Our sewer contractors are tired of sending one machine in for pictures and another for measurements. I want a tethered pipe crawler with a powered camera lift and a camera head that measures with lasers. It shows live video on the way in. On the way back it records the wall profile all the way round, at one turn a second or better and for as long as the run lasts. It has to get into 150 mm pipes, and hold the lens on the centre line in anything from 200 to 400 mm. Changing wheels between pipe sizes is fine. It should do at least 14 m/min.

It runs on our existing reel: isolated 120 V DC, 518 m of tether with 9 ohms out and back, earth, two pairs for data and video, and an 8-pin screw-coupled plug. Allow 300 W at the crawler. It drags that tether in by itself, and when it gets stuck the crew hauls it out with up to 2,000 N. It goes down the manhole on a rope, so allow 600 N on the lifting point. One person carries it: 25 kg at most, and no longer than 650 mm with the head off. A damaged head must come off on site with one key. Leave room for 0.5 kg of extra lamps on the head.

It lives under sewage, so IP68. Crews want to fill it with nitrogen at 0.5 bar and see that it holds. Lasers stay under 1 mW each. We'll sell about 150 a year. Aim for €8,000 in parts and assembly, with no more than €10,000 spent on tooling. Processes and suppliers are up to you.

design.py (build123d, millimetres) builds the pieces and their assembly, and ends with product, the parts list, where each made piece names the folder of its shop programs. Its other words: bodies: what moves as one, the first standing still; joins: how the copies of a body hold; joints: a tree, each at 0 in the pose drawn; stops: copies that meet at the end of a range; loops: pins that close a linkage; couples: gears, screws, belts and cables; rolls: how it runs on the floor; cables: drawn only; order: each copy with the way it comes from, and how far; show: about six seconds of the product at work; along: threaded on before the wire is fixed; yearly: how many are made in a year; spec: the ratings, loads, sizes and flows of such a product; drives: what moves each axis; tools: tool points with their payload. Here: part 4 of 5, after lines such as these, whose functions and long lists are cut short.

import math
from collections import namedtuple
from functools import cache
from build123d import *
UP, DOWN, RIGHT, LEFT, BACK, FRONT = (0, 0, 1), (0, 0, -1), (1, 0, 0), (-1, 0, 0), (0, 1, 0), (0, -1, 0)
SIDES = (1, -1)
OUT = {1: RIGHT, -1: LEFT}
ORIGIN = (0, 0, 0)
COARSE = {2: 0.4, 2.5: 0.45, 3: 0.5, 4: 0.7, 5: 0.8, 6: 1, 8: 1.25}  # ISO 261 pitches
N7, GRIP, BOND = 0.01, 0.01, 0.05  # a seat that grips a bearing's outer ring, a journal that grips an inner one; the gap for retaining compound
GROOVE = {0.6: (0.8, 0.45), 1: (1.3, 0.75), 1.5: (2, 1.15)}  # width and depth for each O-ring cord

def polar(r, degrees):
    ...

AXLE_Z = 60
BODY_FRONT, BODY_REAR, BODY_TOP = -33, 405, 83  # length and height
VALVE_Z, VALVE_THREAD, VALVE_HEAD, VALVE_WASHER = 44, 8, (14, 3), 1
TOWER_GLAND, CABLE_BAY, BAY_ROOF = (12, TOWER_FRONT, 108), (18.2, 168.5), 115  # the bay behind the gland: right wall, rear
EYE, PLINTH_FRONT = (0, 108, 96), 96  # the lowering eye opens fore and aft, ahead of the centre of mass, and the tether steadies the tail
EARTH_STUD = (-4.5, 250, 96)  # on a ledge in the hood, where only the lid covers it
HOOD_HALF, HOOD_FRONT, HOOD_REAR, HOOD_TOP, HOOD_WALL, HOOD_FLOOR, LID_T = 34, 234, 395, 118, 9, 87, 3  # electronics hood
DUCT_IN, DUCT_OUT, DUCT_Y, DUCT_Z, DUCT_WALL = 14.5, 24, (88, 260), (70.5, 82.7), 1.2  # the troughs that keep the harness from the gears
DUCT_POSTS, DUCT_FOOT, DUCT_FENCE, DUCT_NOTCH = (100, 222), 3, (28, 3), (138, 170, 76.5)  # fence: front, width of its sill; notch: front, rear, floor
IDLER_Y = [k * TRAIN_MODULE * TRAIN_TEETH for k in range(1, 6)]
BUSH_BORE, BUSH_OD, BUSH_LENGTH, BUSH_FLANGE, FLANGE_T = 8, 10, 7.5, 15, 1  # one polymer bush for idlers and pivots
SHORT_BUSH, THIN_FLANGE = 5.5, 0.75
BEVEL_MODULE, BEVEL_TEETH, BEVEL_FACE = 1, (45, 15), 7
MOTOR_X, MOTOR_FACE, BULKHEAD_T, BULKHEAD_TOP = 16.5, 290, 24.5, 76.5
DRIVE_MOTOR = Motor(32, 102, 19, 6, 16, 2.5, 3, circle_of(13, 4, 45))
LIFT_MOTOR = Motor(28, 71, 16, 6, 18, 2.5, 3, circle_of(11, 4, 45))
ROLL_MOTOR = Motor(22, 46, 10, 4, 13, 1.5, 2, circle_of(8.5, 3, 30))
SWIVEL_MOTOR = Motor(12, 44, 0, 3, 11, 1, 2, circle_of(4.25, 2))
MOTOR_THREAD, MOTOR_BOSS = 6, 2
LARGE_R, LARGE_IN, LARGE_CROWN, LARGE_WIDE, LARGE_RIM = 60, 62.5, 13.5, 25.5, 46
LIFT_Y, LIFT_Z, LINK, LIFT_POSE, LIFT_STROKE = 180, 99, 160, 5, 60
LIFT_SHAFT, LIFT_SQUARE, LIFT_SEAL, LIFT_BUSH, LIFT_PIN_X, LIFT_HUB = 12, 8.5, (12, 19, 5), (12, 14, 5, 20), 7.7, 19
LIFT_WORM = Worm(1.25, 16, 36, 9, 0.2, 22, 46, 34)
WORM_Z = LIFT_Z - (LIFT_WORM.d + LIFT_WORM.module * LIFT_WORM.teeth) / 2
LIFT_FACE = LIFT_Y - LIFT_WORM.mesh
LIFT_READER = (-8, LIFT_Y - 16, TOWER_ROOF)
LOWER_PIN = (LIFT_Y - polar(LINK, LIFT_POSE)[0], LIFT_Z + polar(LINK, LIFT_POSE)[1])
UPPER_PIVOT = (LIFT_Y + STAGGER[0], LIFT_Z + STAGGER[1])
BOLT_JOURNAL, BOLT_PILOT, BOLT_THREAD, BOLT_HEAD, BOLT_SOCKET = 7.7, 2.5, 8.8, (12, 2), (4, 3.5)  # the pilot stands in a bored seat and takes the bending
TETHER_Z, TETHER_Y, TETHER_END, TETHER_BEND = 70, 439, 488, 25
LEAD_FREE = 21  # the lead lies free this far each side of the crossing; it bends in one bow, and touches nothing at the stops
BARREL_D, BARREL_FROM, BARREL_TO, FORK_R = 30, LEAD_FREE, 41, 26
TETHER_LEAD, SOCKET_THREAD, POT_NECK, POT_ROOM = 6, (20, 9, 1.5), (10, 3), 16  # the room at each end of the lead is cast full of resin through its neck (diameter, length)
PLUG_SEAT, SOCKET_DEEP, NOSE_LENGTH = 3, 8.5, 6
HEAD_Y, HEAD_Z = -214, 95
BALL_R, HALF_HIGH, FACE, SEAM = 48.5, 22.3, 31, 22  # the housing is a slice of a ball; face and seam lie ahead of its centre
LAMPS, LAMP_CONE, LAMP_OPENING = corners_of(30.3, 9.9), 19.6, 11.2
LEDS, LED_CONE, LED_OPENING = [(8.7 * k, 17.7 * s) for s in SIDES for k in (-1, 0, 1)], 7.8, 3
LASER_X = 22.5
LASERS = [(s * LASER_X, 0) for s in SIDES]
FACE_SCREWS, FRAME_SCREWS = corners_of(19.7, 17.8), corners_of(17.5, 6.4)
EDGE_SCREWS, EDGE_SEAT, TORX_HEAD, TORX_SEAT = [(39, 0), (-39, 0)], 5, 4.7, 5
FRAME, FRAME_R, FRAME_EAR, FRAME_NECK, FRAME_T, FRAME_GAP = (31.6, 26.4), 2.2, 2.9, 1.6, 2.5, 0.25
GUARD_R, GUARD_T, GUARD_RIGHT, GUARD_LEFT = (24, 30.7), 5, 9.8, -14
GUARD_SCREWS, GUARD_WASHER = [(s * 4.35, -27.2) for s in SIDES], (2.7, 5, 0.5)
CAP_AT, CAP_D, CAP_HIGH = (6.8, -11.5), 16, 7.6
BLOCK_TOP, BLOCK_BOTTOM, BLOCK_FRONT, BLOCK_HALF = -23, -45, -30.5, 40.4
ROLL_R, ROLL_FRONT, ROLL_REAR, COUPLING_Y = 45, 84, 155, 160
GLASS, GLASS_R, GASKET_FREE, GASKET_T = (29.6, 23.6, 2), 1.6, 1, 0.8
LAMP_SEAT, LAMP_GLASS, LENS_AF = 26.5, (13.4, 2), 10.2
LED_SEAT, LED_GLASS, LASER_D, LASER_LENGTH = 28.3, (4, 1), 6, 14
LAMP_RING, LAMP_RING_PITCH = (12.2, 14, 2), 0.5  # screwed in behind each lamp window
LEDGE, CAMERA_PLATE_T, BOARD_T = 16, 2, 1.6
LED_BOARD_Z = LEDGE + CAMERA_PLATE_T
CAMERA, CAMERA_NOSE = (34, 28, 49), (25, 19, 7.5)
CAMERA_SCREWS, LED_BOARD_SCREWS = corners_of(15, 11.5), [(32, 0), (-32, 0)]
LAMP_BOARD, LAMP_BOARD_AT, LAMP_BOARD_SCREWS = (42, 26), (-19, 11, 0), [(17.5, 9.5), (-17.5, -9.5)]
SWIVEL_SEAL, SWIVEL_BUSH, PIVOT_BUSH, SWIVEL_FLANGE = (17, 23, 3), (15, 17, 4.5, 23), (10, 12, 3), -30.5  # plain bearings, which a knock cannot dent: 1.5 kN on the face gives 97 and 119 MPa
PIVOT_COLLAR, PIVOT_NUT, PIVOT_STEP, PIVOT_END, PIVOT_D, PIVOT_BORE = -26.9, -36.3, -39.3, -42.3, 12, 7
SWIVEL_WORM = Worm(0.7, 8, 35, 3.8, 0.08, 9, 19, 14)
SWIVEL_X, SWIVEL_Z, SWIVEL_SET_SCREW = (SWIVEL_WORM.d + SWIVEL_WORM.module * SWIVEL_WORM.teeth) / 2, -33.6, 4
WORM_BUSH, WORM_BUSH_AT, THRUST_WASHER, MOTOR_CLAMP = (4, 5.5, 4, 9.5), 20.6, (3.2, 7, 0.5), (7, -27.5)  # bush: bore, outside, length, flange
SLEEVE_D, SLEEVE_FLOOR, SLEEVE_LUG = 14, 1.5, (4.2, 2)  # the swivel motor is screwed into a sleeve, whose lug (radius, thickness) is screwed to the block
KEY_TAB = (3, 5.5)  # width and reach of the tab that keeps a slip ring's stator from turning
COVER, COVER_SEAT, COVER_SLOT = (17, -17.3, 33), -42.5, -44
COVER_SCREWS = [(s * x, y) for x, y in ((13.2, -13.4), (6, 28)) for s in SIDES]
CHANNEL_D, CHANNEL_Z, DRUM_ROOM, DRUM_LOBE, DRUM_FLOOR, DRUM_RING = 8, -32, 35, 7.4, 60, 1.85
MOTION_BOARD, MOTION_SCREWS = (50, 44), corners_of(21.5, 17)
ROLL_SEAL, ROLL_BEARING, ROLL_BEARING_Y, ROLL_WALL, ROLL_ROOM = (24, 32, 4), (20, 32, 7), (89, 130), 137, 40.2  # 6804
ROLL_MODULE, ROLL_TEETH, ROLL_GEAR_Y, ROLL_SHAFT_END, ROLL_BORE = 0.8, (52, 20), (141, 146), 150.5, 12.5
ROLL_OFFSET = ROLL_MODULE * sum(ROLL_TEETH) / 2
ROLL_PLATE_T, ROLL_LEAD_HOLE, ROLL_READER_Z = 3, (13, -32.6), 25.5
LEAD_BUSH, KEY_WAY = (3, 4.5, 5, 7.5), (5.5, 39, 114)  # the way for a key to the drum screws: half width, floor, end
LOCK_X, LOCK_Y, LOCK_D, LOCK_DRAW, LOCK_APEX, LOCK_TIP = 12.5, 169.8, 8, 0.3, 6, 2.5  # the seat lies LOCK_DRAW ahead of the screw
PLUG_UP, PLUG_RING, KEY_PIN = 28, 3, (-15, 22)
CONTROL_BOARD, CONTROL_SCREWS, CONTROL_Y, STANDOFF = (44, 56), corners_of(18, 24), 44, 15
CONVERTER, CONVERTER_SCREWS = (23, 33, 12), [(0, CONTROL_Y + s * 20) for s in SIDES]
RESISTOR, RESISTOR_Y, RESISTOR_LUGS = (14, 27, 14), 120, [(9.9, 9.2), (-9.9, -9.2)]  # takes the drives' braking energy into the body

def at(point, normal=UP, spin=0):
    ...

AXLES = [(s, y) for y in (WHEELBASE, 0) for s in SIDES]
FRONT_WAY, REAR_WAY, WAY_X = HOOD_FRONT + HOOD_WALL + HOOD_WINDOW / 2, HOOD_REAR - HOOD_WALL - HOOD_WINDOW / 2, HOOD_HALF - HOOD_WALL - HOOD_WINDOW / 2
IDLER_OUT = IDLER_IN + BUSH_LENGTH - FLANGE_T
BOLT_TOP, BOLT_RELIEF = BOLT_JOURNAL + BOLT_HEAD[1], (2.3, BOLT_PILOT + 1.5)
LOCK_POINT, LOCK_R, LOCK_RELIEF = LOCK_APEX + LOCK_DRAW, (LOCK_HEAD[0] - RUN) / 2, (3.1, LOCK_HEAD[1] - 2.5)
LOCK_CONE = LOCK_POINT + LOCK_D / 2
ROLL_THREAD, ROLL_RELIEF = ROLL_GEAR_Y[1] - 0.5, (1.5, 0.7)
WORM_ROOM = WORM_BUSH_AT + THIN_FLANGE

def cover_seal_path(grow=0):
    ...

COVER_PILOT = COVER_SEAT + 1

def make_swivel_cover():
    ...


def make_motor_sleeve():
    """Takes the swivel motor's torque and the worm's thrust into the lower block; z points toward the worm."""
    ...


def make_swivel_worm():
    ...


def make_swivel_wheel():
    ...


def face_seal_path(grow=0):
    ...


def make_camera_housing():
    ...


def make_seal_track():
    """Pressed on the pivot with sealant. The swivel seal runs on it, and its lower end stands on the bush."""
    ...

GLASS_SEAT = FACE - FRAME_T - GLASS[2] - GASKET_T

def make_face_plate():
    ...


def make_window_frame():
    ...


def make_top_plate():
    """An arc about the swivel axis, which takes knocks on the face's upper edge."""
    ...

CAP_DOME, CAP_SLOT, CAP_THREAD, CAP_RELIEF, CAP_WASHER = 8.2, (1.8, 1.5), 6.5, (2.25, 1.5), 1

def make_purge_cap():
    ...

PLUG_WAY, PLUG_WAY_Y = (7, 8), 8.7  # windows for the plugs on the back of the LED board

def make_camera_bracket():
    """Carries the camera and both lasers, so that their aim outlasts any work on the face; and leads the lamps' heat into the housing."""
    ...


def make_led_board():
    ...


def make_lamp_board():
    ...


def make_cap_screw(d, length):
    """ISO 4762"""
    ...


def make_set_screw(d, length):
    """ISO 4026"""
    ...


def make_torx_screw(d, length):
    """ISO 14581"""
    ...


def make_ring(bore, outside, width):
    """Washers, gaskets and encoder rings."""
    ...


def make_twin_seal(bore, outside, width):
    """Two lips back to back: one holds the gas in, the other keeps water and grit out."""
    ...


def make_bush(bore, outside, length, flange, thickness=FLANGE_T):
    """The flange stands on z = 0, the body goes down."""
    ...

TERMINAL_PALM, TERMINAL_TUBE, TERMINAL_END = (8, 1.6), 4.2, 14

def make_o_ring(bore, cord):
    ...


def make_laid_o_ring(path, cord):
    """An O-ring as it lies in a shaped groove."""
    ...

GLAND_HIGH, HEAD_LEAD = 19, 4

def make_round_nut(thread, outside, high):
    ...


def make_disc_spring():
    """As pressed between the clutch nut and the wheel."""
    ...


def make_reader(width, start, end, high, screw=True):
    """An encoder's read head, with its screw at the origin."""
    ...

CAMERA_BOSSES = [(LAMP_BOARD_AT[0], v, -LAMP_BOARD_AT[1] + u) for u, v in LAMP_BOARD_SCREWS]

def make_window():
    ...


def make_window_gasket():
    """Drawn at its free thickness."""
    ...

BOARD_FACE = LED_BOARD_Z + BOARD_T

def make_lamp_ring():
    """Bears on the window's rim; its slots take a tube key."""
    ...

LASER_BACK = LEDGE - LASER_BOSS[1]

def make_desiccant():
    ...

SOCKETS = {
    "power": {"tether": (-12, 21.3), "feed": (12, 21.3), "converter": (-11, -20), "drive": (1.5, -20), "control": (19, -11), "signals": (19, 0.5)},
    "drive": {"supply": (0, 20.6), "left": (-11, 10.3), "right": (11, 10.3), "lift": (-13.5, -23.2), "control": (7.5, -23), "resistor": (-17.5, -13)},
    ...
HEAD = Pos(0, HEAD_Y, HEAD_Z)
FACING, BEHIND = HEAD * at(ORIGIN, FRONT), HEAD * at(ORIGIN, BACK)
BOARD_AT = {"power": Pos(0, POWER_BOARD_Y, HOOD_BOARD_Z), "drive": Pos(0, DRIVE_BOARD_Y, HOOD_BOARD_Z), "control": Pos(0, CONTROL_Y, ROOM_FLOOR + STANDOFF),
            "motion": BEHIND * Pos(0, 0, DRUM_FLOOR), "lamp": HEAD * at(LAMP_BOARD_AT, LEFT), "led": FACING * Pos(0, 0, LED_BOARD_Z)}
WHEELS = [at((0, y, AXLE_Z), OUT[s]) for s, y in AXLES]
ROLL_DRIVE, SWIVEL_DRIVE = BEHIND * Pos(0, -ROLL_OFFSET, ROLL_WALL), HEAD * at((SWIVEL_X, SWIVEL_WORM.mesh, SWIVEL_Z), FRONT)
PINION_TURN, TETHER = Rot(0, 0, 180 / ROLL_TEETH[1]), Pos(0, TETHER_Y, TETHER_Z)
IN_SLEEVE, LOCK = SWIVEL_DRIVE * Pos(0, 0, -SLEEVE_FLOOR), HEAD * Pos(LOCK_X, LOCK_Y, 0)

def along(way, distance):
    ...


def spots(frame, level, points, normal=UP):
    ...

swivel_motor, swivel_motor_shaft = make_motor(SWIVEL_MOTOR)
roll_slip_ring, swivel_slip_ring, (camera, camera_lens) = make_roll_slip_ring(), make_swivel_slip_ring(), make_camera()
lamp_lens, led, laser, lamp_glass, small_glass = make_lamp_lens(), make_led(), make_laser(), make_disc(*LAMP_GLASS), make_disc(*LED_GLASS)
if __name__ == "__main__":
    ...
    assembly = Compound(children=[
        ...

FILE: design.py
        *[p * make_cap_screw(2.5, 6) for p in spots(BOARD_AT["motion"], BOARD_T, MOTION_SCREWS)],  # Motion board screw
        SWIVEL_DRIVE * make_motor_sleeve(),  # Motor sleeve
        *[p * make_torx_screw(2, 6) for p in spots(SWIVEL_DRIVE, -0.1, SWIVEL_MOTOR.holes)],  # Swivel motor screw
        IN_SLEEVE * swivel_motor,  # Swivel motor
        IN_SLEEVE * swivel_motor_shaft,  # Swivel motor shaft
        SWIVEL_DRIVE * make_swivel_worm(),  # Swivel worm
        SWIVEL_DRIVE * at((0, SWIVEL_MOTOR.flat + 3, SWIVEL_SET_SCREW), BACK) * make_set_screw(2, 3),  # Swivel set screw
        SWIVEL_DRIVE * make_ring(*THRUST_WASHER),  # Thrust washer
        SWIVEL_DRIVE * at((0, 0, WORM_ROOM), DOWN) * make_bush(*WORM_BUSH, THIN_FLANGE),  # Worm bush
        *[p * make_cap_screw(4, 8) for p in spots(HEAD, DRUM_FLOOR + SLEEVE_LUG[1], [MOTOR_CLAMP], BACK)],  # Clamp screw
        HEAD * at((0, 0, BLOCK_TOP), DOWN) * make_twin_seal(*SWIVEL_SEAL),  # Swivel seal
        HEAD * at((0, 0, SWIVEL_FLANGE), DOWN) * make_bush(*SWIVEL_BUSH),  # Swivel bush
        HEAD * Pos(0, 0, COVER_SEAT) * make_ring(*PIVOT_BUSH),  # Swivel foot bush
        HEAD * Pos(0, 0, SWIVEL_Z) * make_swivel_wheel(),  # Swivel wheel
        HEAD * Pos(0, 0, PIVOT_NUT) * make_disc_spring(),  # Clutch spring
        HEAD * at((0, 0, PIVOT_NUT), DOWN) * make_round_nut(PIVOT_D, 16, 2.7),  # Clutch nut
        HEAD * Pos(0, 0, PIVOT_NUT - 2.5) * make_ring(16 + BOND, 20, 2.2),  # Swivel encoder ring
        HEAD * Rot(0, 0, 35) * Pos(0, 11.9, COVER_PILOT) * make_reader(5, -1.5, 1.5, 5, screw=False),  # Swivel encoder
        HEAD * swivel_slip_ring[0],  # Swivel slip ring rotor
        HEAD * swivel_slip_ring[1],  # Swivel slip ring stator
        HEAD * make_swivel_cover(),  # Swivel cover
        HEAD * Pos(0, 0, COVER_SEAT + GROOVE[1][1] / 2) * make_laid_o_ring(cover_seal_path(), 1),  # Cover seal
        *[p * make_torx_screw(2.5, 6) for p in spots(HEAD, BLOCK_BOTTOM, COVER_SCREWS, DOWN)],  # Cover screw

        HEAD * make_camera_housing(),  # Camera housing
        HEAD * make_seal_track(),  # Seal track
        HEAD * Pos(*CAP_AT, HALF_HIGH) * make_ring(6.7, 11, CAP_WASHER),  # Cap washer
        HEAD * Pos(*CAP_AT, HALF_HIGH) * make_purge_cap(),  # Purge cap
        FACING * camera,  # Camera
        FACING * camera_lens,  # Camera lens
        FACING * Pos(0, 0, LEDGE) * make_camera_bracket(),  # Camera bracket
        *[p * make_torx_screw(2, 6) for p in spots(FACING, LED_BOARD_Z - 0.2, CAMERA_SCREWS)],  # Camera screw
        HEAD * Pos(CAMERA[0] / 2, 12, 0) * make_desiccant(),  # Desiccant
        BOARD_AT["lamp"] * make_lamp_board(),  # Lamp board
        *[p * make_cap_screw(2, 6) for p in spots(BOARD_AT["lamp"], BOARD_T, LAMP_BOARD_SCREWS)],  # Lamp board screw
        BOARD_AT["led"] * make_led_board(),  # LED board
        *[p * make_cap_screw(2, 8) for p in spots(FACING, BOARD_FACE, LED_BOARD_SCREWS)],  # LED board screw
        *[p * lamp_lens for p in spots(FACING, 0, LAMPS)],  # Lamp lens
        *[p * led for p in spots(FACING, 0, LEDS)],  # Close LED
        *[p * laser for p in spots(FACING, 0, LASERS)],  # Laser
        FACING * Pos(0, 0, SEAM - GROOVE[1][1] / 2) * make_laid_o_ring(face_seal_path(), 1),  # Face seal
        FACING * make_face_plate(),  # Face plate
        *[p * make_o_ring(2.5, 0.6) for p in spots(FACING, SEAM + GROOVE[0.6][1] / 2, FACE_SCREWS + EDGE_SCREWS)],  # Screw seal
        *[p * lamp_glass for p in spots(FACING, LAMP_SEAT - LAMP_GLASS[1], LAMPS)],  # Lamp window
        *[p * make_lamp_ring() for p in spots(FACING, LAMP_SEAT - LAMP_GLASS[1] - LAMP_RING[2], LAMPS)],  # Lamp ring
        *[p * small_glass for p in spots(FACING, LED_SEAT - LED_GLASS[1], LEDS)],  # LED window
        *[p * small_glass for p in spots(FACING, LED_SEAT - LED_GLASS[1], LASERS)],  # Laser window
        FACING * Pos(0, 0, GLASS_SEAT - (GASKET_FREE - GASKET_T) / 2) * make_window_gasket(),  # Window gasket
        FACING * Pos(0, 0, GLASS_SEAT + GASKET_T) * make_window(),  # Window
        FACING * Pos(0, 0, FACE - FRAME_T) * make_window_frame(),  # Window frame
        *[p * make_torx_screw(2.5, 6) for p in spots(FACING, FACE, FRAME_SCREWS)],  # Frame screw
        *[p * make_torx_screw(2.5, 14) for p in spots(FACING, FACE, FACE_SCREWS)],  # Face screw
        *[p * make_torx_screw(2.5, 8) for p in spots(FACING, FACE - EDGE_SEAT, EDGE_SCREWS)],  # Edge screw
        HEAD * Pos(0, 0, HALF_HIGH) * make_top_plate(),  # Top plate
        *[p * make_ring(*GUARD_WASHER) for p in spots(HEAD, HALF_HIGH + GUARD_T, GUARD_SCREWS)],  # Top washer
        *[p * make_cap_screw(2.5, 10) for p in spots(HEAD, HALF_HIGH + GUARD_T + GUARD_WASHER[2], GUARD_SCREWS)],  # Top screw
    ])


# ================================================================ the product
ALUMINIUM, STAINLESS, BRASS, GEAR_STEEL, BRONZE = "aluminium 6061-T6", "stainless steel 316", "brass C360", "case-hardening steel 16MnCr5", "phosphor bronze"
HARD_STAINLESS = "stainless steel 420"
OLIVE, SLATE, STEEL, NICKEL = "#5a5c40 anodised aluminium", "#33342f anodised aluminium", "stainless steel", "#55534b nickel"


def n(name, *numbers):
    return [f"{name}-{k}" for k in numbers]


def every(name, count):
    return n(name, *range(1, count + 1))


def one(*names):
    return [f"{name}-1" for name in names]


def made(material, finish, *names, **more):
    return {name: {"folder": name.lower().replace(" ", "_"), "material": material, "finish": finish, **more} for name in names}


def bought(what, material, finish, grams, *threads):
    return {"bought": what, "material": material, "finish": finish, "grams": grams, **({"threads": list(threads)} if threads else {})}


def standard(what, *names, finish=STEEL):
    return {name: {"bought": what, "finish": finish} for name in names}


def thread(male, d, start, end, pitch=0):
    return {"male": male, "d": d, "pitch": pitch or COARSE[d], "from": start, "to": end}


def shank(d, start, end, pitch=0):
    return thread(True, d, (0, 0, start), (0, 0, end), pitch)


def torx(d, length, *names):
    return {name: bought(f"countersunk Torx screw ISO 14581 M{d} x {length}, A4", STAINLESS, STEEL, round(0.006 * d * d * length, 2), shank(d, -0.6 * d, -length)) for name in names}


def motor_pieces(name, what, motor, grams):
    holes = [thread(False, motor.screw, (x, y, 0), (x, y, -MOTOR_THREAD)) for x, y in motor.holes]
    return {name: bought(what, "steel", "black steel", grams, *holes), f"{name} shaft": bought(what, "steel C45", "steel", round(0.006 * motor.shaft ** 2 * (motor.reach + 6), 1))}


def bearing_pieces(name, what, grams):
    return {f"{name} outer": bought(what, "bearing steel 100Cr6", "steel", round(0.65 * grams, 1)), f"{name} inner": bought(what, "bearing steel 100Cr6", "steel", round(0.35 * grams, 1))}


def unit(what, **parts):
    return {name.replace("_", " "): bought(what, *rest) for name, rest in parts.items()}


def rubber(what, grams):
    return bought(what, "rubber NBR", "black rubber", grams)


def plain_bush(sizes, grams, *names):
    return {name: bought("flanged plain bush {} x {} x {}, flange {}, plastic".format(*sizes), "filled pa6 with solid lubricant", "dark grey plastic", grams) for name in names}


pieces = {
    **made(BRASS, NICKEL, "Body", "Deck"), **made("brass C260", NICKEL, "Hood lid"),
    **made(STAINLESS, STEEL, "Axle housing", "Axle spacer", "Idler pin", "Carrier", "Rear fork", "Tether cross", "Tether fork", "Lower link", "Top plate", "Coupling cap"),
    **made(STAINLESS, "blackened steel", "Inner hub", "Outer hub"),
    **made(HARD_STAINLESS, STEEL, "Axle", "Lift shaft"), **made(HARD_STAINLESS, STEEL, "Pivot bolt", threads=[shank(6, -BOLT_RELIEF[1], -BOLT_THREAD)]),
    **made(STAINLESS, STEEL, "Purge cap", threads=[shank(6, -CAP_RELIEF[1], -CAP_THREAD)]),
    **made(STAINLESS, STEEL, "Roll shaft", threads=[shank(20, ROLL_THREAD, ROLL_SHAFT_END, 1)]),
    **made(GEAR_STEEL, "blackened steel", "Axle gear", "Idler"),
    **made("alloy steel 42CrMo4", "blackened steel", "Lift worm", "Lift hub", "Swivel worm", "Roll pinion"),
    **made(BRONZE, "bronze", "Swivel wheel", "Roll gear"),
    **made(ALUMINIUM, "aluminium", "Motor bulkhead", "Lift bracket", "Worm pedestal", "Roll motor plate", "Motor sleeve", "Camera bracket"),
    **made("PA12", "grey plastic", "Right duct", "Left duct"),
    **made(ALUMINIUM, SLATE, "Upper arm", "Roll housing", "Lower block", "Swivel cover"),
    **made(ALUMINIUM, OLIVE, "Face plate", "Window frame"),
    **made(ALUMINIUM, OLIVE, "Camera housing", threads=[shank(PIVOT_D, PIVOT_NUT + 0.2, PIVOT_STEP, 0.5)]),
    **made("rubber NR", "black rubber", "Inner tyre", "Outer tyre"),
    **made("FR4", "green", "Power board", "Drive board", "Control board", "Motion board", "Lamp board"), **made("FR4", "black", "LED board"),
    **made(ALUMINIUM, "aluminium", "Roll spacer"), **made(HARD_STAINLESS, STEEL, "Seal track"), **made(HARD_STAINLESS, STEEL, "Lock screw", threads=[shank(LOCK_D, LOCK_RELIEF[1], LOCK_CONE)]),

    **motor_pieces("Drive motor", "planetary gear motor 32 mm, 24 V, 70 W, 28:1, 180 rpm, 2.5 N m, encoder", DRIVE_MOTOR, 480),
    **motor_pieces("Lift motor", "planetary gear motor 28 mm, 24 V, 6 W, 189:1, 30 rpm, 1 N m", LIFT_MOTOR, 180),
    **motor_pieces("Roll motor", "planetary gear motor 22 mm, 12 V, 8 W, 35:1, 195 rpm, 0.3 N m", ROLL_MOTOR, 90),
    **motor_pieces("Swivel motor", "planetary gear motor 12 mm, 12 V, 2.5 W, 26:1, 210 rpm, 0.035 N m", SWIVEL_MOTOR, 26),
    "Bevel wheel": bought("bevel gear module 1, 45 teeth, hardened", "steel C45", "blackened steel", 62),
    "Bevel pinion": bought("bevel gear module 1, 15 teeth, hardened, with ground shank 12 and D-bore 6", "steel C45", "blackened steel", 23),
    "Lift wheel": bought("throated worm wheel module 1.25, 36 teeth, single start, CuSn12, bore 21", BRONZE, "bronze", 98),
    "Tolerance ring": bought("tolerance ring 19 x 21 x 9, slips at 22 N m", "stainless spring steel 301", STEEL, 1.6),  # its waves are drawn as a plain ring
    "Axle shim": bought("bearing shim 24 x 28, from a set of 0.2 to 0.8", "spring steel", "steel", 0.6),
    "Wear sleeve": bought("shaft wear sleeve 23.4 x 24 x 5.5, hardened stainless, plunge-ground", HARD_STAINLESS, STEEL, 1),
    **bearing_pieces("Web bearing", "BEARING 6801", 6), **bearing_pieces("Axle bearing", "BEARING 6902", 16), **bearing_pieces("Worm bearing", "BEARING 608", 12),
    **bearing_pieces("Roll bearing", "BEARING 6804", 18), **bearing_pieces("Pinion bearing", "BEARING 6801", 6), **bearing_pieces("Tail bearing", "BEARING 6800", 5),
    "Swivel bush": bought("flanged plain bush 15 x 17 x 4.5, flange 23, plastic, 150 MPa", "filled PEEK with solid lubricant", "black plastic", 0.6),
    "Swivel foot bush": bought("plain bush 10 x 12 x 3, plastic, 150 MPa", "filled PEEK with solid lubricant", "black plastic", 0.15),
    "Axle seal": rubber("rotary shaft seal 14 x 26 x 7, type A, nbr", 5.5), "Lift seal": rubber("rotary shaft seal 12 x 19 x 5, two opposed lips, nbr", 2),
    # The next two seals run on lips of PTFE; their material is that of the case
    "Roll seal": bought("rotary lip seal 24 x 32 x 4, two opposed lips of filled PTFE in a rubber case", "rubber FKM", "black rubber", 3),
    "Swivel seal": bought("rotary lip seal 17 x 23 x 3, two opposed lips of filled PTFE in a rubber case", "rubber FKM", "black rubber", 1),
    "Deck seal": rubber("O-ring 306 x 1.5, NBR", 2.1), "Lid seal": rubber("O-ring 120 x 1.5, NBR", 0.9), "Drum seal": rubber("O-ring 74 x 1.5, NBR", 0.5),
    "Stern seal": rubber("O-ring 25.5 x 1, NBR", 0.1), "Face seal": rubber("O-ring 72 x 1, NBR", 0.2), "Cover seal": rubber("O-ring 33 x 1, NBR", 0.1), "Window gasket": rubber("window gasket 29.6 x 23.6 x 1, NBR", 0.2),
    **standard("ORING 31.5x1.5", "Housing seal", finish="black rubber"), **standard("ORING 78x1.5", "Cap seal", finish="black rubber"), **standard("ORING 32.5x1.5", "Spigot seal", finish="black rubber"),
    **standard("ORING 6.5x1", "Idler pin seal", finish="black rubber"), **standard("ORING 8.5x1", "Plug seal", "Lock seal", finish="black rubber"), **standard("ORING 2.5x0.6", "Screw seal", finish="black rubber"),
    **plain_bush((BUSH_BORE, BUSH_OD, BUSH_LENGTH, BUSH_FLANGE), 0.45, "Idler bush", "Pivot bush"), **plain_bush((BUSH_BORE, BUSH_OD, SHORT_BUSH, BUSH_FLANGE), 0.35, "Tether bush", "Thrust bush"),
    **plain_bush(LIFT_BUSH, 0.5, "Lift bush"), **plain_bush(WORM_BUSH, 0.12, "Worm bush"), **plain_bush(LEAD_BUSH, 0.09, "Roll grommet"),
    **{name: bought("polyurethane potting resin for underwater cable joints, 80 Shore A", "polyurethane rubber", "black rubber", grams) for name, grams in (("Socket potting", 2), ("Stern potting", 1.3), ("Carrier potting", 1.4))},
    "Gap pad": bought("thermal gap pad 16 x 13 x 1.5, soft, insulating, adhesive on one side, 5 W/mK", "silicone", "grey rubber", 0.9),
    "Roll wave washer": bought("wave spring washer for bearing preload 27.5 x 31.6 x 0.45, 4 waves, free height 1.15, 100 N at 0.6", "spring steel", "steel", 0.7),
    "Thrust washer": bought("ptfe washer M3, 3.2 x 7 x 0.5", "PTFE", "white plastic", 0.03),
    "Wave washer": bought("light wave spring washer 8.4 x 16 x 0.4, 2 waves, free height 1, 100 N at 0.5", "stainless spring steel 301", STEEL, 0.5),
    "Axle key": bought("parallel key DIN6885 A 4 x 4 x 22", "steel C45", "steel", 2.6), "Roll key": bought("parallel key DIN6885 A 3 x 3 x 6", "steel C45", "steel", 0.4),
    "Lift pin": bought("slotted spring pin ISO 8752 4 x 18, heavy duty, 11.24 kN", "spring steel", "steel", 1.1),
    "Roll nut": bought("slotted round locknut M20 x 1", "stainless steel 303", STEEL, 9, thread(False, 20, ORIGIN, (0, 0, 4), 1)),
    "Clutch nut": bought("slotted round locknut M12 x 0.5", "stainless steel 303", STEEL, 1.8, thread(False, PIVOT_D, ORIGIN, (0, 0, 2.7), 0.5)),
    "Clutch spring": bought("disc spring 22 x 12.2 x 0.6, free height 1.3, 390 N at 0.8", "spring steel", "blackened steel", 1.2),
    "Gland": bought("brass cable gland M12 x 1.5, cable 3 to 6.5 mm, with O-ring, IP68", "brass", "nickel", 15, shank(12, 0, -6, 1.5)),
    "Filling valve": bought("flush gas filling valve M10 x 1, self-closing, A4, hexagon socket 5", STAINLESS, STEEL, 7, shank(10, -VALVE_WASHER, -VALVE_THREAD, 1)),
    "Valve washer": bought("flat sealing ring DIN 7603 10 x 13.5 x 1, polyamide", "PA6", "grey plastic", 0.07),
    "Cap washer": bought("bonded seal M6, 6.7 x 11 x 1, A4 and nitrile", STAINLESS, STEEL, 0.34),  # ring and lip are drawn as one
    "Lowering eye": bought("light ring screw M6, ring 27 x 15, stainless A4", STAINLESS, STEEL, 24, shank(6, 0, -8)),
    "Earth lock washer": bought("spring lock washer M4, DIN 7980, square section, 4.1 x 7 x 1.2", "zinc steel", "zinc steel", 0.19),
    "Earth terminal": bought("bare ring terminal 1 to 2.5 mm2, M4", "copper, tinned", "tin", 1.2), "Earth washer": bought("small washer ISO 7092 M4, 4.3 x 8 x 0.5", "zinc steel", "zinc steel", 0.14),
    "Standoff": bought("hexagon standoff M3 x 15, male-female, brass", "brass", "brass", 3, shank(3, 0, -6), thread(False, 3, (0, 0, STANDOFF), (0, 0, STANDOFF - 7))),
    **{name: bought(f"large washer ISO 7093 M{d}, A4", STAINLESS, STEEL, grams) for name, d, grams in (("Wheel washer", 6, 2.8), ("Link washer", 5, 1.2))},
    "Top washer": bought("small washer ISO 7092 M2.5, 2.7 x 5 x 0.5, A4", STAINLESS, STEEL, 0.06), "Board spacer": bought("insulating spacer 2.7 x 5 x 3", "PA6-GF30", "white plastic", 0.06),
    **standard("ISO2338 3x8", "Deck dowel", "Floor dowel"), **standard("ISO2338 4x14", "Coupling dowel"), **standard("DIN6799 6", "Idler clip"),
    **standard("ISO4762 M2x6", "Roll encoder screw", "Lamp board screw"), **standard("ISO4762 M2x8", "LED board screw"), **standard("ISO4762 M2x20", "Lift encoder screw"),
    **standard("ISO4762 M2.5x6", "Motion board screw"), **standard("ISO4762 M2.5x8", "Hood board screw"), **standard("ISO4762 M2.5x10", "Cap screw", "Top screw"),
    **standard("ISO4762 M3x6", "Control board screw", "Converter screw", "Resistor screw"), **standard("ISO4762 M3x8", "Housing screw", "Roll plate screw", "Duct screw"),
    **standard("ISO4762 M3x10", "Deck screw"), **standard("ISO4762 M3x12", "Lift motor screw"), **standard("ISO4762 M3x30", "Drive motor screw"),
    **standard("ISO4762 M4x8", "Clamp screw", "Earth screw"),
    **standard("ISO4762 M4x10", "Fork screw"), **standard("ISO4762 M4x45", "Bulkhead screw"), **standard("ISO4762 M4x16", "Stand screw"), **standard("ISO4762 M5x12", "Wheel screw"),
    **standard("ISO7380 M5x10", "Link screw"), **standard("ISO7380 M6x12", "Wheel bolt"), **standard("ISO10642 M3x8", "Lid screw"), **standard("ISO10642 M3x10", "Drum screw"),
    **standard("ISO4026 M2x3", "Roll set screw", "Swivel set screw"), **standard("ISO4026 M3x4", "Lift set screw"),
    **torx(2, 6, "Roll motor screw", "Swivel motor screw", "Camera screw"), **torx(2.5, 6, "Frame screw", "Cover screw"), **torx(2.5, 8, "Edge screw"), **torx(2.5, 14, "Face screw"),

    "Converter": bought("isolated DC converter module, 43 to 154 V in, 24 V out, 300 W, baseplate-cooled", "aluminium", "black plastic", 35),
    "Brake resistor": bought("aluminium-housed power resistor 10 ohms, 25 W", "aluminium", "aluminium", 14),
    "Tether socket": bought("circular panel socket M20 x 1.5 for power and data, 8 pins, shell on the earth pin, with O-ring, IP68, 250 V, 8 A, screw coupling for 2 kN", STAINLESS, STEEL, 30,
                            shank(SOCKET_THREAD[0], 0, -SOCKET_THREAD[1], SOCKET_THREAD[2])),
    **{f"Coupling {half}": bought(f"sealed, keyed connector insert 14 mm, 10 pins, {half}, 2 A", "PBT-GF30", "black plastic", grams) for half, grams in (("plug", 4), ("socket", 3))},
    **{f"Stern {half}": bought(f"sealed, keyed connector insert 18 mm, 8 pins, earth pin leading, {half}, 250 V, 8 A", "PBT-GF30 V0", "black plastic", 4) for half in ("plug", "socket")},
    **unit("capsule slip ring 12.5 mm, 18 ways, 2 A, 250 rpm", Roll_slip_ring_rotor=("PBT-GF30", "black plastic", 6), Roll_slip_ring_stator=("PBT-GF30", "black plastic", 2)),
    **unit("capsule slip ring 6.5 mm, 8 ways, 1 A", Swivel_slip_ring_rotor=("PBT-GF30", "black plastic", 1), Swivel_slip_ring_stator=("PBT-GF30", "black plastic", 2)),
    "Lift encoder": bought("magnetic encoder read head, absolute, 5 V", "PBT-GF30", "black plastic", 2), "Lift encoder ring": bought("magnetic encoder ring 24 x 19 x 4, absolute", "steel", "black", 4),
    "Roll encoder": bought("magnetic encoder read head, with index, 5 V", "PBT-GF30", "black plastic", 1), "Roll encoder ring": bought("magnetic encoder ring 31 x 26 x 3, with index", "steel", "black", 4),
    "Swivel encoder": bought("miniature magnetic encoder read head, absolute, 5 V", "PBT-GF30", "black plastic", 0.3), "Swivel encoder ring": bought("magnetic encoder ring 20 x 16 x 2.2, absolute", "steel", "black", 1.5),
    "Camera": bought("zoom camera block, 10x optical, 530 TV lines, 12 V 2.5 W", "PC", "#08080a plastic", 85, *[thread(False, 2, (x, y, LEDGE), (x, y, LEDGE - 5)) for x, y in CAMERA_SCREWS],
                     *[thread(False, 2, p, (p[0] + 5, *p[1:])) for p in CAMERA_BOSSES]),

    "Camera lens": bought("zoom camera block, 10x optical, 530 TV lines, 12 V 2.5 W", "glass", "#221c30 plastic", 0.2),
    "Window": bought("sapphire window 29.6 x 23.6 x 2", "glass", "clear", 5.5),
    "Lamp window": bought("toughened glass window 13.4 x 2", "glass", "clear", 0.7), "LED window": bought("glass window 4 x 1", "glass", "clear", 0.03),
    "Laser window": bought("red filter glass 4 x 1", "glass", "#f0143c plastic", 0.03),
    "Lamp ring": bought("optics retaining ring M14 x 0.5, slotted", ALUMINIUM, "black", 0.2, shank(LAMP_RING[1], LAMP_RING[2], 0, LAMP_RING_PITCH)),
    "Lamp lens": bought("hexagonal LED reflector optic 10.2 mm, frosted", "PC", "#746a40 plastic", 0.6),
    "Close LED": bought("LED 3 mm, white, 20 mA", "epoxy", "#a8902a plastic", 0.1), "Laser": bought("laser diode module 6 x 14, 650 nm, under 1 mW, 3 V 20 mA, insulated barrel, lead with plug", "brass", "brass", 2),
    "Desiccant": bought("silica gel sachet 30 x 20 x 6, self-adhesive", "silica gel", "white", 3),
}

WHEEL_NAMES = ["right rear wheel", "left rear wheel", "right front wheel", "left front wheel"]
WHEEL_JOINTS = ["right drive", "left drive", "right front axle", "left front axle"]
SIDE_NAMES = ["right", "left"]
bodies = {
    "tractor": one("Body"),
    **{name: [f"{piece}-{k}" for piece in ("Axle", "Axle key", "Axle gear", "Web bearing inner", "Axle bearing inner", "Inner hub", "Inner tyre", "Outer hub", "Outer tyre", "Wheel washer", "Wheel bolt")]
       + n("Wheel screw", 3 * k - 2, 3 * k - 1, 3 * k) + (n("Bevel wheel", k) if k < 3 else n("Axle spacer", k - 2)) for k, name in enumerate(WHEEL_NAMES, 1)},
    **{f"idler {k}": [f"Idler-{k}", f"Idler bush-{k}"] for k in range(1, 11)},
    **{f"{side} pinion": [f"{piece}-{k}" for piece in ("Drive motor shaft", "Bevel pinion", "Pinion bearing inner", "Tail bearing inner")] for k, side in enumerate(SIDE_NAMES, 1)},
    "lift worm": one("Lift motor shaft", "Lift worm", "Lift set screw", "Worm bearing inner"),
    "lower links": one("Lift shaft", "Lift hub", "Tolerance ring", "Lift wheel", "Lift pin", "Lift encoder ring") + every("Lower link", 2) + every("Link washer", 2) + every("Link screw", 2) + n("Pivot bush", 1, 2),
    "upper arm": one("Upper arm") + n("Pivot bush", 3, 4, 5, 6),
    "carrier": one("Carrier", "Lock screw", "Lock seal", "Coupling socket", "Carrier potting", "Coupling cap", "Cap seal", "Spigot seal", "Coupling plug", "Plug seal", "Coupling dowel", "Roll housing", "Roll seal",
                   "Roll wave washer", "Roll motor plate", "Roll grommet", "Roll motor", "Roll encoder", "Roll encoder screw", "Roll slip ring stator") + n("Filling valve", 2) + n("Valve washer", 2) + every("Pivot bolt", 4)
    + every("Cap screw", 6) + every("Roll bearing outer", 2) + every("Roll plate screw", 2) + every("Roll motor screw", 3),
    "roll pinion": one("Roll motor shaft", "Roll pinion", "Roll set screw"),
    "lower block": one("Lower block", "Roll shaft", "Wear sleeve", "Roll spacer", "Roll key", "Roll gear", "Roll encoder ring", "Roll nut", "Roll slip ring rotor", "Drum seal", "Motion board", "Swivel motor", "Motor sleeve", "Clamp screw",
                       "Thrust washer", "Worm bush", "Swivel seal", "Swivel bush", "Swivel foot bush", "Swivel encoder", "Swivel slip ring stator", "Swivel cover", "Cover seal")
    + every("Roll bearing inner", 2) + every("Drum screw", 7) + every("Motion board screw", 4) + every("Cover screw", 4) + every("Swivel motor screw", 2),
    "swivel worm": one("Swivel motor shaft", "Swivel worm", "Swivel set screw"),
    "camera": one("Camera housing", "Seal track", "Swivel wheel", "Clutch spring", "Clutch nut", "Swivel encoder ring", "Swivel slip ring rotor", "Cap washer", "Purge cap",
                  "Camera", "Camera lens", "Camera bracket", "Desiccant", "Lamp board", "LED board", "Face seal", "Face plate", "Window gasket", "Window", "Window frame", "Top plate")
    + [copy for name, count in (("Camera screw", 4), ("Lamp board screw", 2), ("LED board screw", 2), ("Lamp lens", 4), ("Close LED", 6), ("Laser", 2), ("Lamp window", 4), ("Lamp ring", 4), ("LED window", 6), ("Laser window", 2),
                                ("Frame screw", 4), ("Face screw", 4), ("Edge screw", 2), ("Screw seal", 6), ("Top washer", 2), ("Top screw", 2)) for copy in every(name, count)],
    "tether cross": one("Tether cross") + n("Pivot bolt", 7, 8, 9, 10) + every("Wave washer", 4),
    "tether fork": one("Tether fork", "Socket potting", "Tether socket") + n("Tether bush", 3, 4),
}


def joined(how, copies, hosts):
    return [[copy, hosts[k % len(hosts)], how] for k, copy in enumerate(copies)]


# Bearings, seals, bushes, keys and dowels are drawn at their nominal sizes; the grip lies in their tolerances (k5, N7, H7, P9, m6)
# Pivot bolts, set screws, the two round nuts, the eye and the wheel, link, fork and motor screws go in with threadlocker, which is not listed
joins = [
    *joined("press", every("Web bearing outer", 4) + every("Deck dowel", 2) + every("Floor dowel", 6), one("Body")),
    *joined("press", every("Axle bearing inner", 4) + every("Axle key", 4), every("Axle", 4)),
    *joined("glue", every("Web bearing inner", 4), every("Axle", 4)),  # a film of medium-strength retaining compound (Loctite 641) in the ring's bore keeps it from creeping on its sliding seat
    *joined("press", every("Axle seal", 8), every("Axle housing", 4)),
    *joined("press", every("Pinion bearing outer", 2) + every("Tail bearing outer", 2), one("Motor bulkhead")),
    *joined("press", every("Pinion bearing inner", 2) + every("Tail bearing inner", 2), every("Bevel pinion", 2)),
    *joined("press", one("Lift hub", "Lift wheel"), one("Tolerance ring")),
    *joined("press", every("Idler bush", 10), every("Idler", 10)),
    *joined("overmould", every("Inner tyre", 4) + every("Outer tyre", 4), every("Inner hub", 4) + every("Outer hub", 4)),
    *joined("press", one("Worm bearing outer", "Worm bearing inner", "Thrust bush", "Lift pin"), one("Worm pedestal", "Lift worm", "Lift bracket", "Lift hub")),
    *joined("press", every("Lift bush", 2) + every("Lift seal", 2), one("Deck")),
    *joined("press", every("Pivot bush", 6) + every("Tether bush", 4), every("Lower link", 2) + 4 * one("Upper arm") + 2 * one("Rear fork") + 2 * one("Tether fork")),
    *joined("press", one("Seal track", "Roll grommet", "Coupling dowel"), one("Camera housing", "Roll motor plate", "Coupling cap")),
    *joined("press", one("Roll seal", "Roll bearing outer"), one("Roll housing")),
    *joined("press", one("Roll key", "Wear sleeve", "Roll bearing inner"), one("Roll shaft")),
    *joined("press", one("Swivel seal", "Swivel bush", "Worm bush"), one("Lower block")),
    *joined("press", one("Swivel foot bush"), one("Swivel cover")),
    *joined("glue", one("Tether fork", "Tether socket"), one("Socket potting")),
    *joined("glue", one("Rear fork", "Stern plug"), one("Stern potting")),
    *joined("glue", one("Carrier", "Coupling socket"), one("Carrier potting")),
    *joined("glue", one("Coupling socket", "Coupling plug", "Stern socket", "Stern plug"), one("Carrier", "Coupling cap", "Body", "Rear fork")),
    *joined("glue", one("Roll slip ring rotor", "Swivel slip ring rotor"), one("Roll shaft", "Camera housing")),
    *joined("glue", one("Lift encoder ring", "Roll encoder ring", "Swivel encoder ring"), one("Lift hub", "Roll gear", "Clutch nut")),
    *joined("glue", one("Swivel encoder", "Desiccant") + every("Gap pad", 2), one("Swivel cover", "Camera", "Deck", "Deck")),
    *joined("glue", one("Camera lens"), one("Camera")),  # the lens comes mounted in the camera
    *joined("glue", every("Lamp window", 4) + every("LED window", 6) + every("Laser window", 2), one("Face plate")),
    *joined("glue", every("Lamp lens", 4), one("LED board")),
    *joined("solder", every("Close LED", 6), one("LED board")),
    *joined("glue", every("Laser", 2), one("Camera bracket")),  # a jig holds each beam parallel to the camera's axis, on a near and a far target, while the low-shrink epoxy sets
]


def hinge(name, carrier, moves, point, axis, **more):
    return {"name": name, "type": "hinge", "on": carrier, "moves": moves, "at": point, "axis": axis, **more}


def in_head(x, y, z):
    return (x, HEAD_Y + y, HEAD_Z + z)


LIFT_RANGE = [-LIFT_POSE, LIFT_STROKE - LIFT_POSE]
joints = [
    *[hinge(joint, "tractor", body, (s * LARGE_IN, y, AXLE_Z), RIGHT) for joint, body, (s, y) in zip(WHEEL_JOINTS, WHEEL_NAMES, AXLES)],
    *[hinge(f"idler {k}", "tractor", f"idler {k}", (s * IDLER_OUT, y, AXLE_Z), RIGHT) for k, (s, y) in enumerate([(s, y) for s in SIDES for y in IDLER_Y], 1)],
    *[hinge(f"{side} pinion", "tractor", f"{side} pinion", (s * MOTOR_X, MOTOR_FACE, AXLE_Z), BACK) for side, s in zip(SIDE_NAMES, SIDES)],
    hinge("lift", "tractor", "lower links", (0, LIFT_Y, LIFT_Z), LEFT, range=LIFT_RANGE),
    hinge("lift worm", "tractor", "lift worm", (0, LIFT_FACE, WORM_Z), BACK),
    hinge("upper arm", "tractor", "upper arm", (0, *UPPER_PIVOT), LEFT),
    hinge("levelling", "lower links", "carrier", (0, *LOWER_PIN), RIGHT),
    hinge("head roll", "carrier", "lower block", in_head(0, ROLL_BEARING_Y[0], 0), BACK),
    hinge("roll pinion", "carrier", "roll pinion", in_head(0, ROLL_WALL, -ROLL_OFFSET), BACK),
    hinge("head swivel", "lower block", "camera", in_head(0, 0, PIVOT_COLLAR), UP),
    hinge("swivel worm", "lower block", "swivel worm", in_head(SWIVEL_X, SWIVEL_WORM.mesh, SWIVEL_Z), BACK),
    hinge("tether pitch", "tractor", "tether cross", (0, TETHER_Y, TETHER_Z), RIGHT, range=[-TETHER_BEND, TETHER_BEND], holds_by=one("Wave washer", "Tether bush")),
    hinge("tether yaw", "tether cross", "tether fork", (0, TETHER_Y, TETHER_Z), UP, range=[-TETHER_BEND, TETHER_BEND], holds_by=["Wave washer-3", "Tether bush-3"]),
]


def meshing(follows, drive, ratio, follower, driver):
    return {"follows": follows, "drive": drive, "ratio": ratio, "between": [follower, driver]}


def gear_train(k):
    """From the rear axle through five idlers to the front one."""
    train = [(WHEEL_JOINTS[k - 1], f"Axle gear-{k}"), *[(f"idler {i}", f"Idler-{i}") for i in range(5 * k, 5 * k - 5, -1)], (WHEEL_JOINTS[k + 1], f"Axle gear-{k + 2}")]
    return [meshing(b[0], a[0], -1, b[1], a[1]) for a, b in zip(train, train[1:])]


couples = [
    *gear_train(1), *gear_train(2),
    *[meshing(f"{side} pinion", f"{side} drive", s * BEVEL_TEETH[0] / BEVEL_TEETH[1], f"Bevel pinion-{k}", f"Bevel wheel-{k}") for k, (side, s) in enumerate(zip(SIDE_NAMES, SIDES), 1)],
    meshing("lift worm", "lift", LIFT_WORM.teeth, "Lift worm-1", "Lift wheel-1"),
    meshing("roll pinion", "head roll", -ROLL_TEETH[0] / ROLL_TEETH[1], "Roll pinion-1", "Roll gear-1"),
    meshing("swivel worm", "head swivel", -SWIVEL_WORM.teeth, "Swivel worm-1", "Swivel wheel-1"),
]

# At the joint: the gearmotor's torque x the last stage x its efficiency (bevel 0.95, spur 0.9, worms 0.4 and 0.35). The peaks are what the bridges' current limits give.
drives = [
    *[{"joint": f"{side} drive", "by": [f"Drive motor-{k}", f"Drive motor shaft-{k}"], "rated": 7, "peak": 8.5, "speed": 360} for k, side in enumerate(SIDE_NAMES, 1)],
    {"joint": "lift", "by": one("Lift motor", "Lift motor shaft"), "rated": 14, "peak": 17, "speed": 5},
    {"joint": "head roll", "by": one("Roll motor", "Roll motor shaft"), "rated": 0.7, "peak": 1.1, "speed": 450},
    {"joint": "head swivel", "by": one("Swivel motor", "Swivel motor shaft"), "rated": 0.4, "peak": 0.6, "speed": 36},
]


def plug(name, socket, above=2):
    return tuple((BOARD_AT[name] * Pos(*SOCKETS[name][socket], BOARD_T + above)).position)


def laid(body, d, *corners):
    """Points and directions of a cable that runs straight from corner to corner, with bends of three diameters or more."""
    corners = [Vector(p) for p in corners]
    ways = [(b - a).normalized() for a, b in zip(corners, corners[1:])]
    stops = [(corners[0], ways[0])]
    for corner, before, after in zip(corners[1:], ways, ways[1:]):
        back = 3.05 * d * math.tan(math.radians(before.get_angle(after)) / 2)
        stops += [(corner - before * back, before), (corner + after * back, after)]
    stops.append((corners[-1], ways[-1]))
    return [[body, [round(c, 2) for c in p], [round(c, 3) for c in way]] for p, way in stops]


def cable(d, colour, *runs):
    return {"d": d, "finish": f"{colour} rubber", "through": [stop for run in runs for stop in run]}


def lead(body, d, colour, *corners):
    return cable(d, colour, laid(body, d, *corners))


def twin(body, d, *corners):
    """Supply and return, side by side."""
    return [lead(body, d, colour, *[[c + s * 0.36 * d for c in corner] for corner in corners]) for s, colour in zip(SIDES, ("red", "black"))]


def quad(body, d, *corners):
    """Two supplies and two returns, in a square."""
    return [lead(body, d, colour, *[[c + s * d / 2 for c, s in zip(corner, shift)] for corner in corners])
            for shift, colour in (((1, 1, 1), "red"), ((1, -1, -1), "red"), ((-1, 1, -1), "black"), ((-1, -1, 1), "black"))]


def over(name, socket, z):
    """A plug in the tractor, and the corner above it."""
    return plug(name, socket), (*plug(name, socket)[:2], z)


def ducted(x, z, level, front=DUCT_Y[0] - 4):
    """From a level in the hood down its front way, and forward through a duct."""
    return (x, FRONT_WAY, level), (x, FRONT_WAY, z), (x, front, z)


def astern(socket, y=73):
    """A plug on the motion board, and the corner behind it."""
    x, _, z = plug("motion", socket)
    return plug("motion", socket), (x, HEAD_Y + y, z)


def sideways(socket, reach):
    """A side-entry plug on the lamp board, and a corner ahead of it."""
    x, y, z = plug("lamp", socket, 1.6)
    return (x, y, z), (x, y - reach, z)


SLIP_Y, POWER_LEVEL = 152.8, HOOD_TOP - 2.2
(GLAND_X, _, GLAND_Z), (EARTH_X, EARTH_Y, EARTH_Z), STERN_BACK = TOWER_GLAND, Vector(EARTH_STUD) + (0, 0, TERMINAL_TUBE / 2), BODY_REAR - SOCKET_DEEP
CONVERTER_END, RESISTOR_END, RISER_X = CONTROL_Y + CONVERTER[1] / 2, RESISTOR_Y - RESISTOR[1] / 2, -17.4
# Rails: 120 V from the reel's isolated supply; through 518 m of tether (9 ohms, out and back) 89 V and 3.4 A arrive at full load. The reel's emergency stop cuts it, and with it every drive and both lasers.
#   It passes the stern's plug and socket and the power board's 5 A fuse, and ends at the converter, on 0.5 mm2 wires. Its return meets no other net, and a bleeder empties the inlet.
#   The earth core (1 mm2) has the tether socket's shell, the stern's leading pin, and a stud of its own in the hood.
#   24 V, 12 A from the isolated converter, on two contacts and two 0.75 mm2 wires a pole; above 28 V a chopper on the drive board burns braking energy in the brake resistor.
#   12 V, 3 A from the power board, on two contacts a pole; 5 V, 1 A from the control board; 7.5 V, 1 A for the lights from the lamp board. The head sees no more than 12 V.
# Drive motors (24 V, 3.3 A, limited to 4 A, 0.5 mm2) and lift motor (0.4 A, limited to 0.5 A): two DRV8874 bridges (6 A) and a DRV8871 on the drive board, by three twins; the drive encoders have leads of their own.
# Lift encoder (5 V): control board, by its own lead. Inclinometer and body pressure sensor: on the control board.
# Tether data and video: through the power board to the control board, which has an isolated RS-485 transceiver and a balanced video driver with pre-emphasis.
#   Each wheel bridge loses 3.3 W, and 4.8 W at its limit; through its vias and gap pad (13 K/W) its junction stands 43 and 62 K over the deck.
# Head (12 V, 2.6 A at its limits, data, video): control board, head cable, coupling, roll slip ring, motion board; supply and return take two ways of 2 A each.
#   An electronic breaker on the control board cuts it off at 3.3 A, so the tractor can still be driven; one on the motion board cuts the camera's 1 A ways (0.8 A) off at 0.92 A.
# Roll motor (0.9 A, limited to 1.4 A) and roll encoder: motion board, back through the roll slip ring. Swivel motor (0.3 A, limited to 0.45 A) and swivel encoder: motion board, by their own leads.
# Camera (0.2 A), lamps (two strings, each held at 0.33 A), LEDs and lasers (20 mA each) and head pressure sensor: lamp board, through the swivel slip ring; each laser plugs into the LED board. No axis has a brake; both worms lock themselves.
# Gas: tractor and head each take nitrogen at 0.5 bar through their filling valve. In the head it passes through both slip rings, which aren't gas-tight, and drives the air out at the purge cap.
# Mated plugs stand 17.6 (Micro-Fit), 16.5 (VH) and 9.5 (PH, PHD) over the hood's boards, under 26.4 of room, and each wire bends above its plug; the lamp board's side-entry plugs stand 3 in a room of 6.4.
# Leads can't be swapped: tether (VH) and converter input (Micro-Fit) differ in series; on the control board, supply (10 ways) and head (8 ways) differ in width.
# A single lead is a sheathed bundle of cores with its own return. The signal cores that run beside a twin in the head, and the plugs' housings, are left out
cables = [
    cable(TETHER_LEAD, "black", laid("tether fork", TETHER_LEAD, *[(0, TETHER_Y + y, TETHER_Z) for y in (BARREL_TO - SOCKET_THREAD[1], BARREL_FROM - 1)]), [["tether cross", (0, TETHER_Y, TETHER_Z), FRONT]],
          laid("tractor", TETHER_LEAD, (0, TETHER_Y - LEAD_FREE + 1, TETHER_Z), (0, BODY_REAR + PLUG_SEAT, TETHER_Z))),
    *twin("tractor", 1.6, (0, STERN_BACK, TETHER_Z - 0.7), (0, REAR_WAY - 2, TETHER_Z - 0.7), (0, REAR_WAY - 2, 114), *over("power", "tether", 114)[::-1]),
    lead("tractor", 2.4, "grey", (0, STERN_BACK, TETHER_Z + 1.8), (0, REAR_WAY + 3, TETHER_Z + 1.8), (0, REAR_WAY + 3, 112), (21.5, 366, 112), *over("power", "signals", 112)[::-1]),
    lead("tractor", 2, "green", *[(EARTH_X, y, z) for y, z in ((EARTH_Y + TERMINAL_END - 2, EARTH_Z), (270, EARTH_Z), (283, 111), (REAR_WAY + 2, 111), (REAR_WAY + 2, TETHER_Z + 2), (STERN_BACK, TETHER_Z + 2))]),
    *twin("tractor", 1.6, *over("power", "feed", 114), (RISER_X, 335, 114), *ducted(RISER_X, 73.5, 114, 79), (RISER_X, 79, 44), (2, 76, 44), (4, CONVERTER_END, 44)),
    *quad("tractor", 1.8, *over("power", "converter", POWER_LEVEL), (-20.8, 300, POWER_LEVEL), *ducted(-20.8, 74, POWER_LEVEL, 84), (-19.5, 75, 74), (-19.5, 75, 42), (-6, 74, 42), (-5, CONVERTER_END, 42)),
    *quad("tractor", 1.8, *over("power", "drive", POWER_LEVEL), *over("drive", "supply", POWER_LEVEL)[::-1]),
    *twin("tractor", 1.4, *over("drive", "resistor", 113), *ducted(-20.8, 78.5, 113, 83), (RISER_X, 83, 50), (RISER_X, 83, 43), (0, 92, 43), (0, RESISTOR_END, 43)),
    lead("tractor", 3.2, "grey", *over("power", "control", POWER_LEVEL), (17.4, 300, POWER_LEVEL), *ducted(17.4, 73.5, POWER_LEVEL), *over("control", "power", 73.5)[::-1]),
    lead("tractor", 4.2, "grey", *over("drive", "control", 114.2), (20.6, FRONT_WAY - 9, 114.2), (20.6, FRONT_WAY + 2, 76), (20.6, 56, 76), *over("control", "drive", 76)[::-1]),
    *[wire for side, s in zip(SIDE_NAMES, SIDES) for wire in (
        *twin("tractor", 1.6, (s * (MOTOR_X + 2), REAR_WAY, AXLE_Z + 15.5), (s * (MOTOR_X + 2), REAR_WAY, 114.8), (s * 22.5, 330, 114.8), *over("drive", side, 114.8)[::-1]),
        lead("tractor", 1.8, "grey", (s * (MOTOR_X - 2), REAR_WAY, AXLE_Z + 15.5), (s * (MOTOR_X - 2), REAR_WAY, 116.8), (s * 7, 330, 116.8), *over("drive", side, 116.8)[::-1]))],
    *twin("tractor", 1, (1 - LIFT_MOTOR.d / 2, LIFT_FACE - LIFT_MOTOR.length + 3, WORM_Z), (RISER_X, LIFT_FACE - LIFT_MOTOR.length + 3, WORM_Z), (RISER_X, 84, 78), *ducted(RISER_X, 78, 106)[1::-1],
          *over("drive", "lift", 106)[::-1]),
    lead("tractor", 1.5, "grey", (LIFT_READER[0], LIFT_READER[1] - 3, 102), (LIFT_READER[0], LIFT_READER[1] - 8, 102), (LIFT_READER[0], LIFT_READER[1] - 4, 80.8), (-18, LIFT_READER[1] - 6, 80.8),
         *over("control", "encoder", 80.8)[::-1]),
    cable(HEAD_LEAD, "black", laid("tractor", HEAD_LEAD, *over("control", "head", 79.8), (17.8, DUCT_Y[0] - 6, 79.8), (17.8, DUCT_NOTCH[0] + 2, 79.8), (GLAND_X + 0.5, 165, 79.8), (GLAND_X, 165, GLAND_Z),
                                   (GLAND_X, 124, GLAND_Z), (18.5, 113, GLAND_Z), (18.5, PLINTH_FRONT, GLAND_Z)),
          [["lower links", (-14, 60, 110), (0, *polar(1, 180 - LIFT_POSE))]],  # this bow, under the upper arm's web, is the slack that the raised lift takes up
          laid("carrier", HEAD_LEAD, (0, 26, HEAD_Z + PLUG_UP), in_head(0, COUPLING_Y + SOCKET_DEEP, PLUG_UP))),
    *[lead("carrier", 2, colour, in_head(x, SLIP_Y, PLUG_UP - 5.6), in_head(x, SLIP_Y, 3.8)) for x, colour in ((-1.1, "red"), (1.1, "black"))],
    *twin("carrier", 0.8, in_head(-9.8, 94, -31.6), in_head(-ROLL_LEAD_HOLE[0], 97, ROLL_LEAD_HOLE[1]), in_head(-ROLL_LEAD_HOLE[0], SLIP_Y, ROLL_LEAD_HOLE[1]), in_head(-1.5, SLIP_Y, -3.7)),
    lead("carrier", 1, "grey", in_head(3, ROLL_WALL + 1.5, ROLL_READER_Z), in_head(12, ROLL_WALL + 1.5, ROLL_READER_Z), in_head(13, SLIP_Y, 23), in_head(2, SLIP_Y, 3.5)),
    *twin("lower block", 1.6, in_head(0, 128, 0), plug("motion", "slip ring")),
    *twin("lower block", 0.8, *astern("motor"), in_head(SWIVEL_X, 73, SWIVEL_Z), in_head(SWIVEL_X, SWIVEL_WORM.mesh + SLEEVE_FLOOR + SWIVEL_MOTOR.length, SWIVEL_Z)),
    *twin("lower block", 0.6, *astern("camera"), in_head(0.8, 73, CHANNEL_Z), in_head(0.8, 19.5, CHANNEL_Z), in_head(0, 13, COVER_SLOT + 0.8), in_head(0, KEY_TAB[1] - 0.9, COVER_SLOT + 0.8)),
    lead("lower block", 1, "grey", *astern("encoder"), in_head(-1, 73, CHANNEL_Z), in_head(-1, 21.5, CHANNEL_Z), in_head(-2.5, 17.5, -38), in_head(-6.5, 11.8, -38)),
    *twin("camera", 0.6, in_head(0, 0, -21), in_head(0, 0, -14.75), in_head(-22.2, -5, -14.6), *sideways("slip ring", 8.2)[::-1]),
    *twin("camera", 0.8, *sideways("lamps", 6), in_head(-24.3, -6, 6), in_head(-LASER_X, -10.5, PLUG_WAY_Y), plug("led", "lamps", -BOARD_T)),
    *[wire for side, s in zip(SIDE_NAMES, SIDES) for wire in twin("camera", 0.4, *[in_head(s * LASER_X, y, z) for y, z in ((-LASER_BACK, 0), (-10.5, 0), (-10.5, -PLUG_WAY_Y))], plug("led", f"{side} laser", -BOARD_T))],
    lead("camera", 0.4, "white", *sideways("camera", -6.6), in_head(-12, 34, 3), in_head(-8, CAMERA[2] - LEDGE, 3)),
]


def put(copies, way=None, travel=0, **more):
    return {"put": copies, **({"from": way, "travel": travel} if way else {}), **more}


def group(name, *steps):
    return {"group": name, "steps": list(steps)}


def built(name, steps, way=None, travel=0, **more):
    """Built aside, then put in as one."""
    return [group(name, *steps), put([f"@{name}"], way, travel, **more)]


def rings(name, k=1):
    return [f"{name} outer-{k}", f"{name} inner-{k}"]


def seen(place, way):
    return tuple(round(c, 4) for c in (place * Pos(*way)).position - place.position)


def axle_steps(k, s):
    """The bevel wheel slides into mesh from the front. The outer bearing is pressed on its axle, which then slides into the web bearing; the housing slides over it."""
    out, back = OUT[s], OUT[-s]
    disc = put(n("Bevel wheel", k), path=[along(FRONT, 9), along(UP, 50)]) if k < 3 else put(n("Axle spacer", k - 2), UP, 50)
    return [put(rings("Web bearing", k), out, 50), disc, put(n("Axle gear", k), UP, 50),
            *built(f"axle {k}", [put(n("Axle", k)), put(n("Axle key", k), seen(WHEELS[k - 1], RIGHT), 10), put(rings("Axle bearing", k), out, 35)], out, 65), put(n("Axle shim", k), out, 28),
            *built(f"axle housing {k}", [put(n("Axle housing", k)), put(n("Axle seal", k), out, 20), put(n("Axle seal", k + 4), out, 12), put(n("Housing seal", k), back, 8)], out, 35),
            put(n("Housing screw", *range(4 * k - 3, 4 * k + 1)), out, 12)]


def pinion_steps(k):
    return [put(rings("Pinion bearing", k), FRONT, 8), put(n("Bevel pinion", k), FRONT, 26), put(rings("Tail bearing", k), BACK, 12), put([f"Drive motor-{k}", f"Drive motor shaft-{k}"], BACK, 24)]


def idler_steps(k, s):
    return [*built(f"idler {k}", [put(n("Idler", k)), put(n("Idler bush", k), OUT[s], 10)], path=[along(OUT[-s], 9), along(UP, 50)]),
            *built(f"idler pin {k}", [put(n("Idler pin", k)), put(n("Idler pin seal", k), OUT[-s], 18)], OUT[s], 22), put(n("Idler clip", k), UP, 32)]


def wheel_steps(k, s):
    return [*built(f"inner wheel {k}", [put(n("Inner hub", k)), put(n("Inner tyre", k), OUT[s], 24)], OUT[s], 25), put(n("Wheel washer", k), OUT[s], 10), put(n("Wheel bolt", k), OUT[s], 15),
            *built(f"outer wheel {k}", [put(n("Outer hub", k)), put(n("Outer tyre", k), OUT[s], 28)], OUT[s], 15), put(n("Wheel screw", 3 * k - 2, 3 * k - 1, 3 * k), OUT[s], 35)]


def bush_steps(bushes, ways, aside):
    """Bushes go in from between the ears of a fork."""
    return [put([bush], path=[along(way, 8), along(aside, 20)]) for bush, way in zip(bushes, ways)]


face_steps = [put(one("Face plate")), put(every("Lamp window", 4) + every("LED window", 6) + every("Laser window", 2), BACK, 12), put(every("Lamp ring", 4), BACK, 6), put(one("Window gasket"), FRONT, 8), put(one("Window"), FRONT, 8),
              put(one("Window frame"), FRONT, 6), put(every("Frame screw", 4), FRONT, 10), put(one("Top plate"), UP, 10), put(every("Top washer", 2), UP, 6), put(every("Top screw", 2), UP, 14), put(every("Screw seal", 6), BACK, 6)]
# Each slip ring goes in first, so that its lead hangs out of the open mouth and is plugged in before that is closed.
camera_steps = [
    put(one("Camera housing")), put(one("Seal track"), DOWN, 22), put(one("Swivel slip ring rotor", "Swivel slip ring stator"), DOWN, 28),
    *built("camera block", [put(one("Camera", "Camera lens")), put(one("Camera bracket"), FRONT, 12), put(every("Camera screw", 4), FRONT, 12), put(every("Laser", 2), FRONT, 14), put(one("Lamp board"), LEFT, 10),
                            put(every("Lamp board screw", 2), LEFT, 10), put(one("Desiccant"), RIGHT, 10)], FRONT, 60),
    *built("lamps", [put(one("LED board")), put(every("Close LED", 6) + every("Lamp lens", 4), FRONT, 12)], FRONT, 15), put(every("LED board screw", 2), FRONT, 15),
    put(one("Face seal"), FRONT, 10), *built("face", face_steps, FRONT, 15), put(every("Face screw", 4) + every("Edge screw", 2), FRONT, 18), put(one("Cap washer"), UP, 10), put(one("Purge cap"), UP, 12)]
# The roll unit slides over its shaft; a tube on the rear inner ring then presses the front one home through the spacer, and no ball is loaded.
roll_steps = [
    put(one("Roll housing")), put(rings("Roll bearing", 1), FRONT, 16), put(one("Roll seal"), FRONT, 8), put(one("Roll spacer"), BACK, 62), put(one("Roll wave washer"), BACK, 30), put(rings("Roll bearing", 2), BACK, 30),
    *built("roll drive", [put(one("Roll motor", "Roll motor shaft")), put(one("Roll motor plate"), BACK, 16), put(every("Roll motor screw", 3), BACK, 18), put(one("Roll grommet"), BACK, 8),
                          put(one("Roll pinion"), BACK, 12), put(one("Roll set screw"), seen(ROLL_DRIVE * PINION_TURN, BACK), 8)], BACK, 70),
    put(every("Roll plate screw", 2), BACK, 26), put(one("Roll encoder"), BACK, 22), put(one("Roll encoder screw"), BACK, 26)]
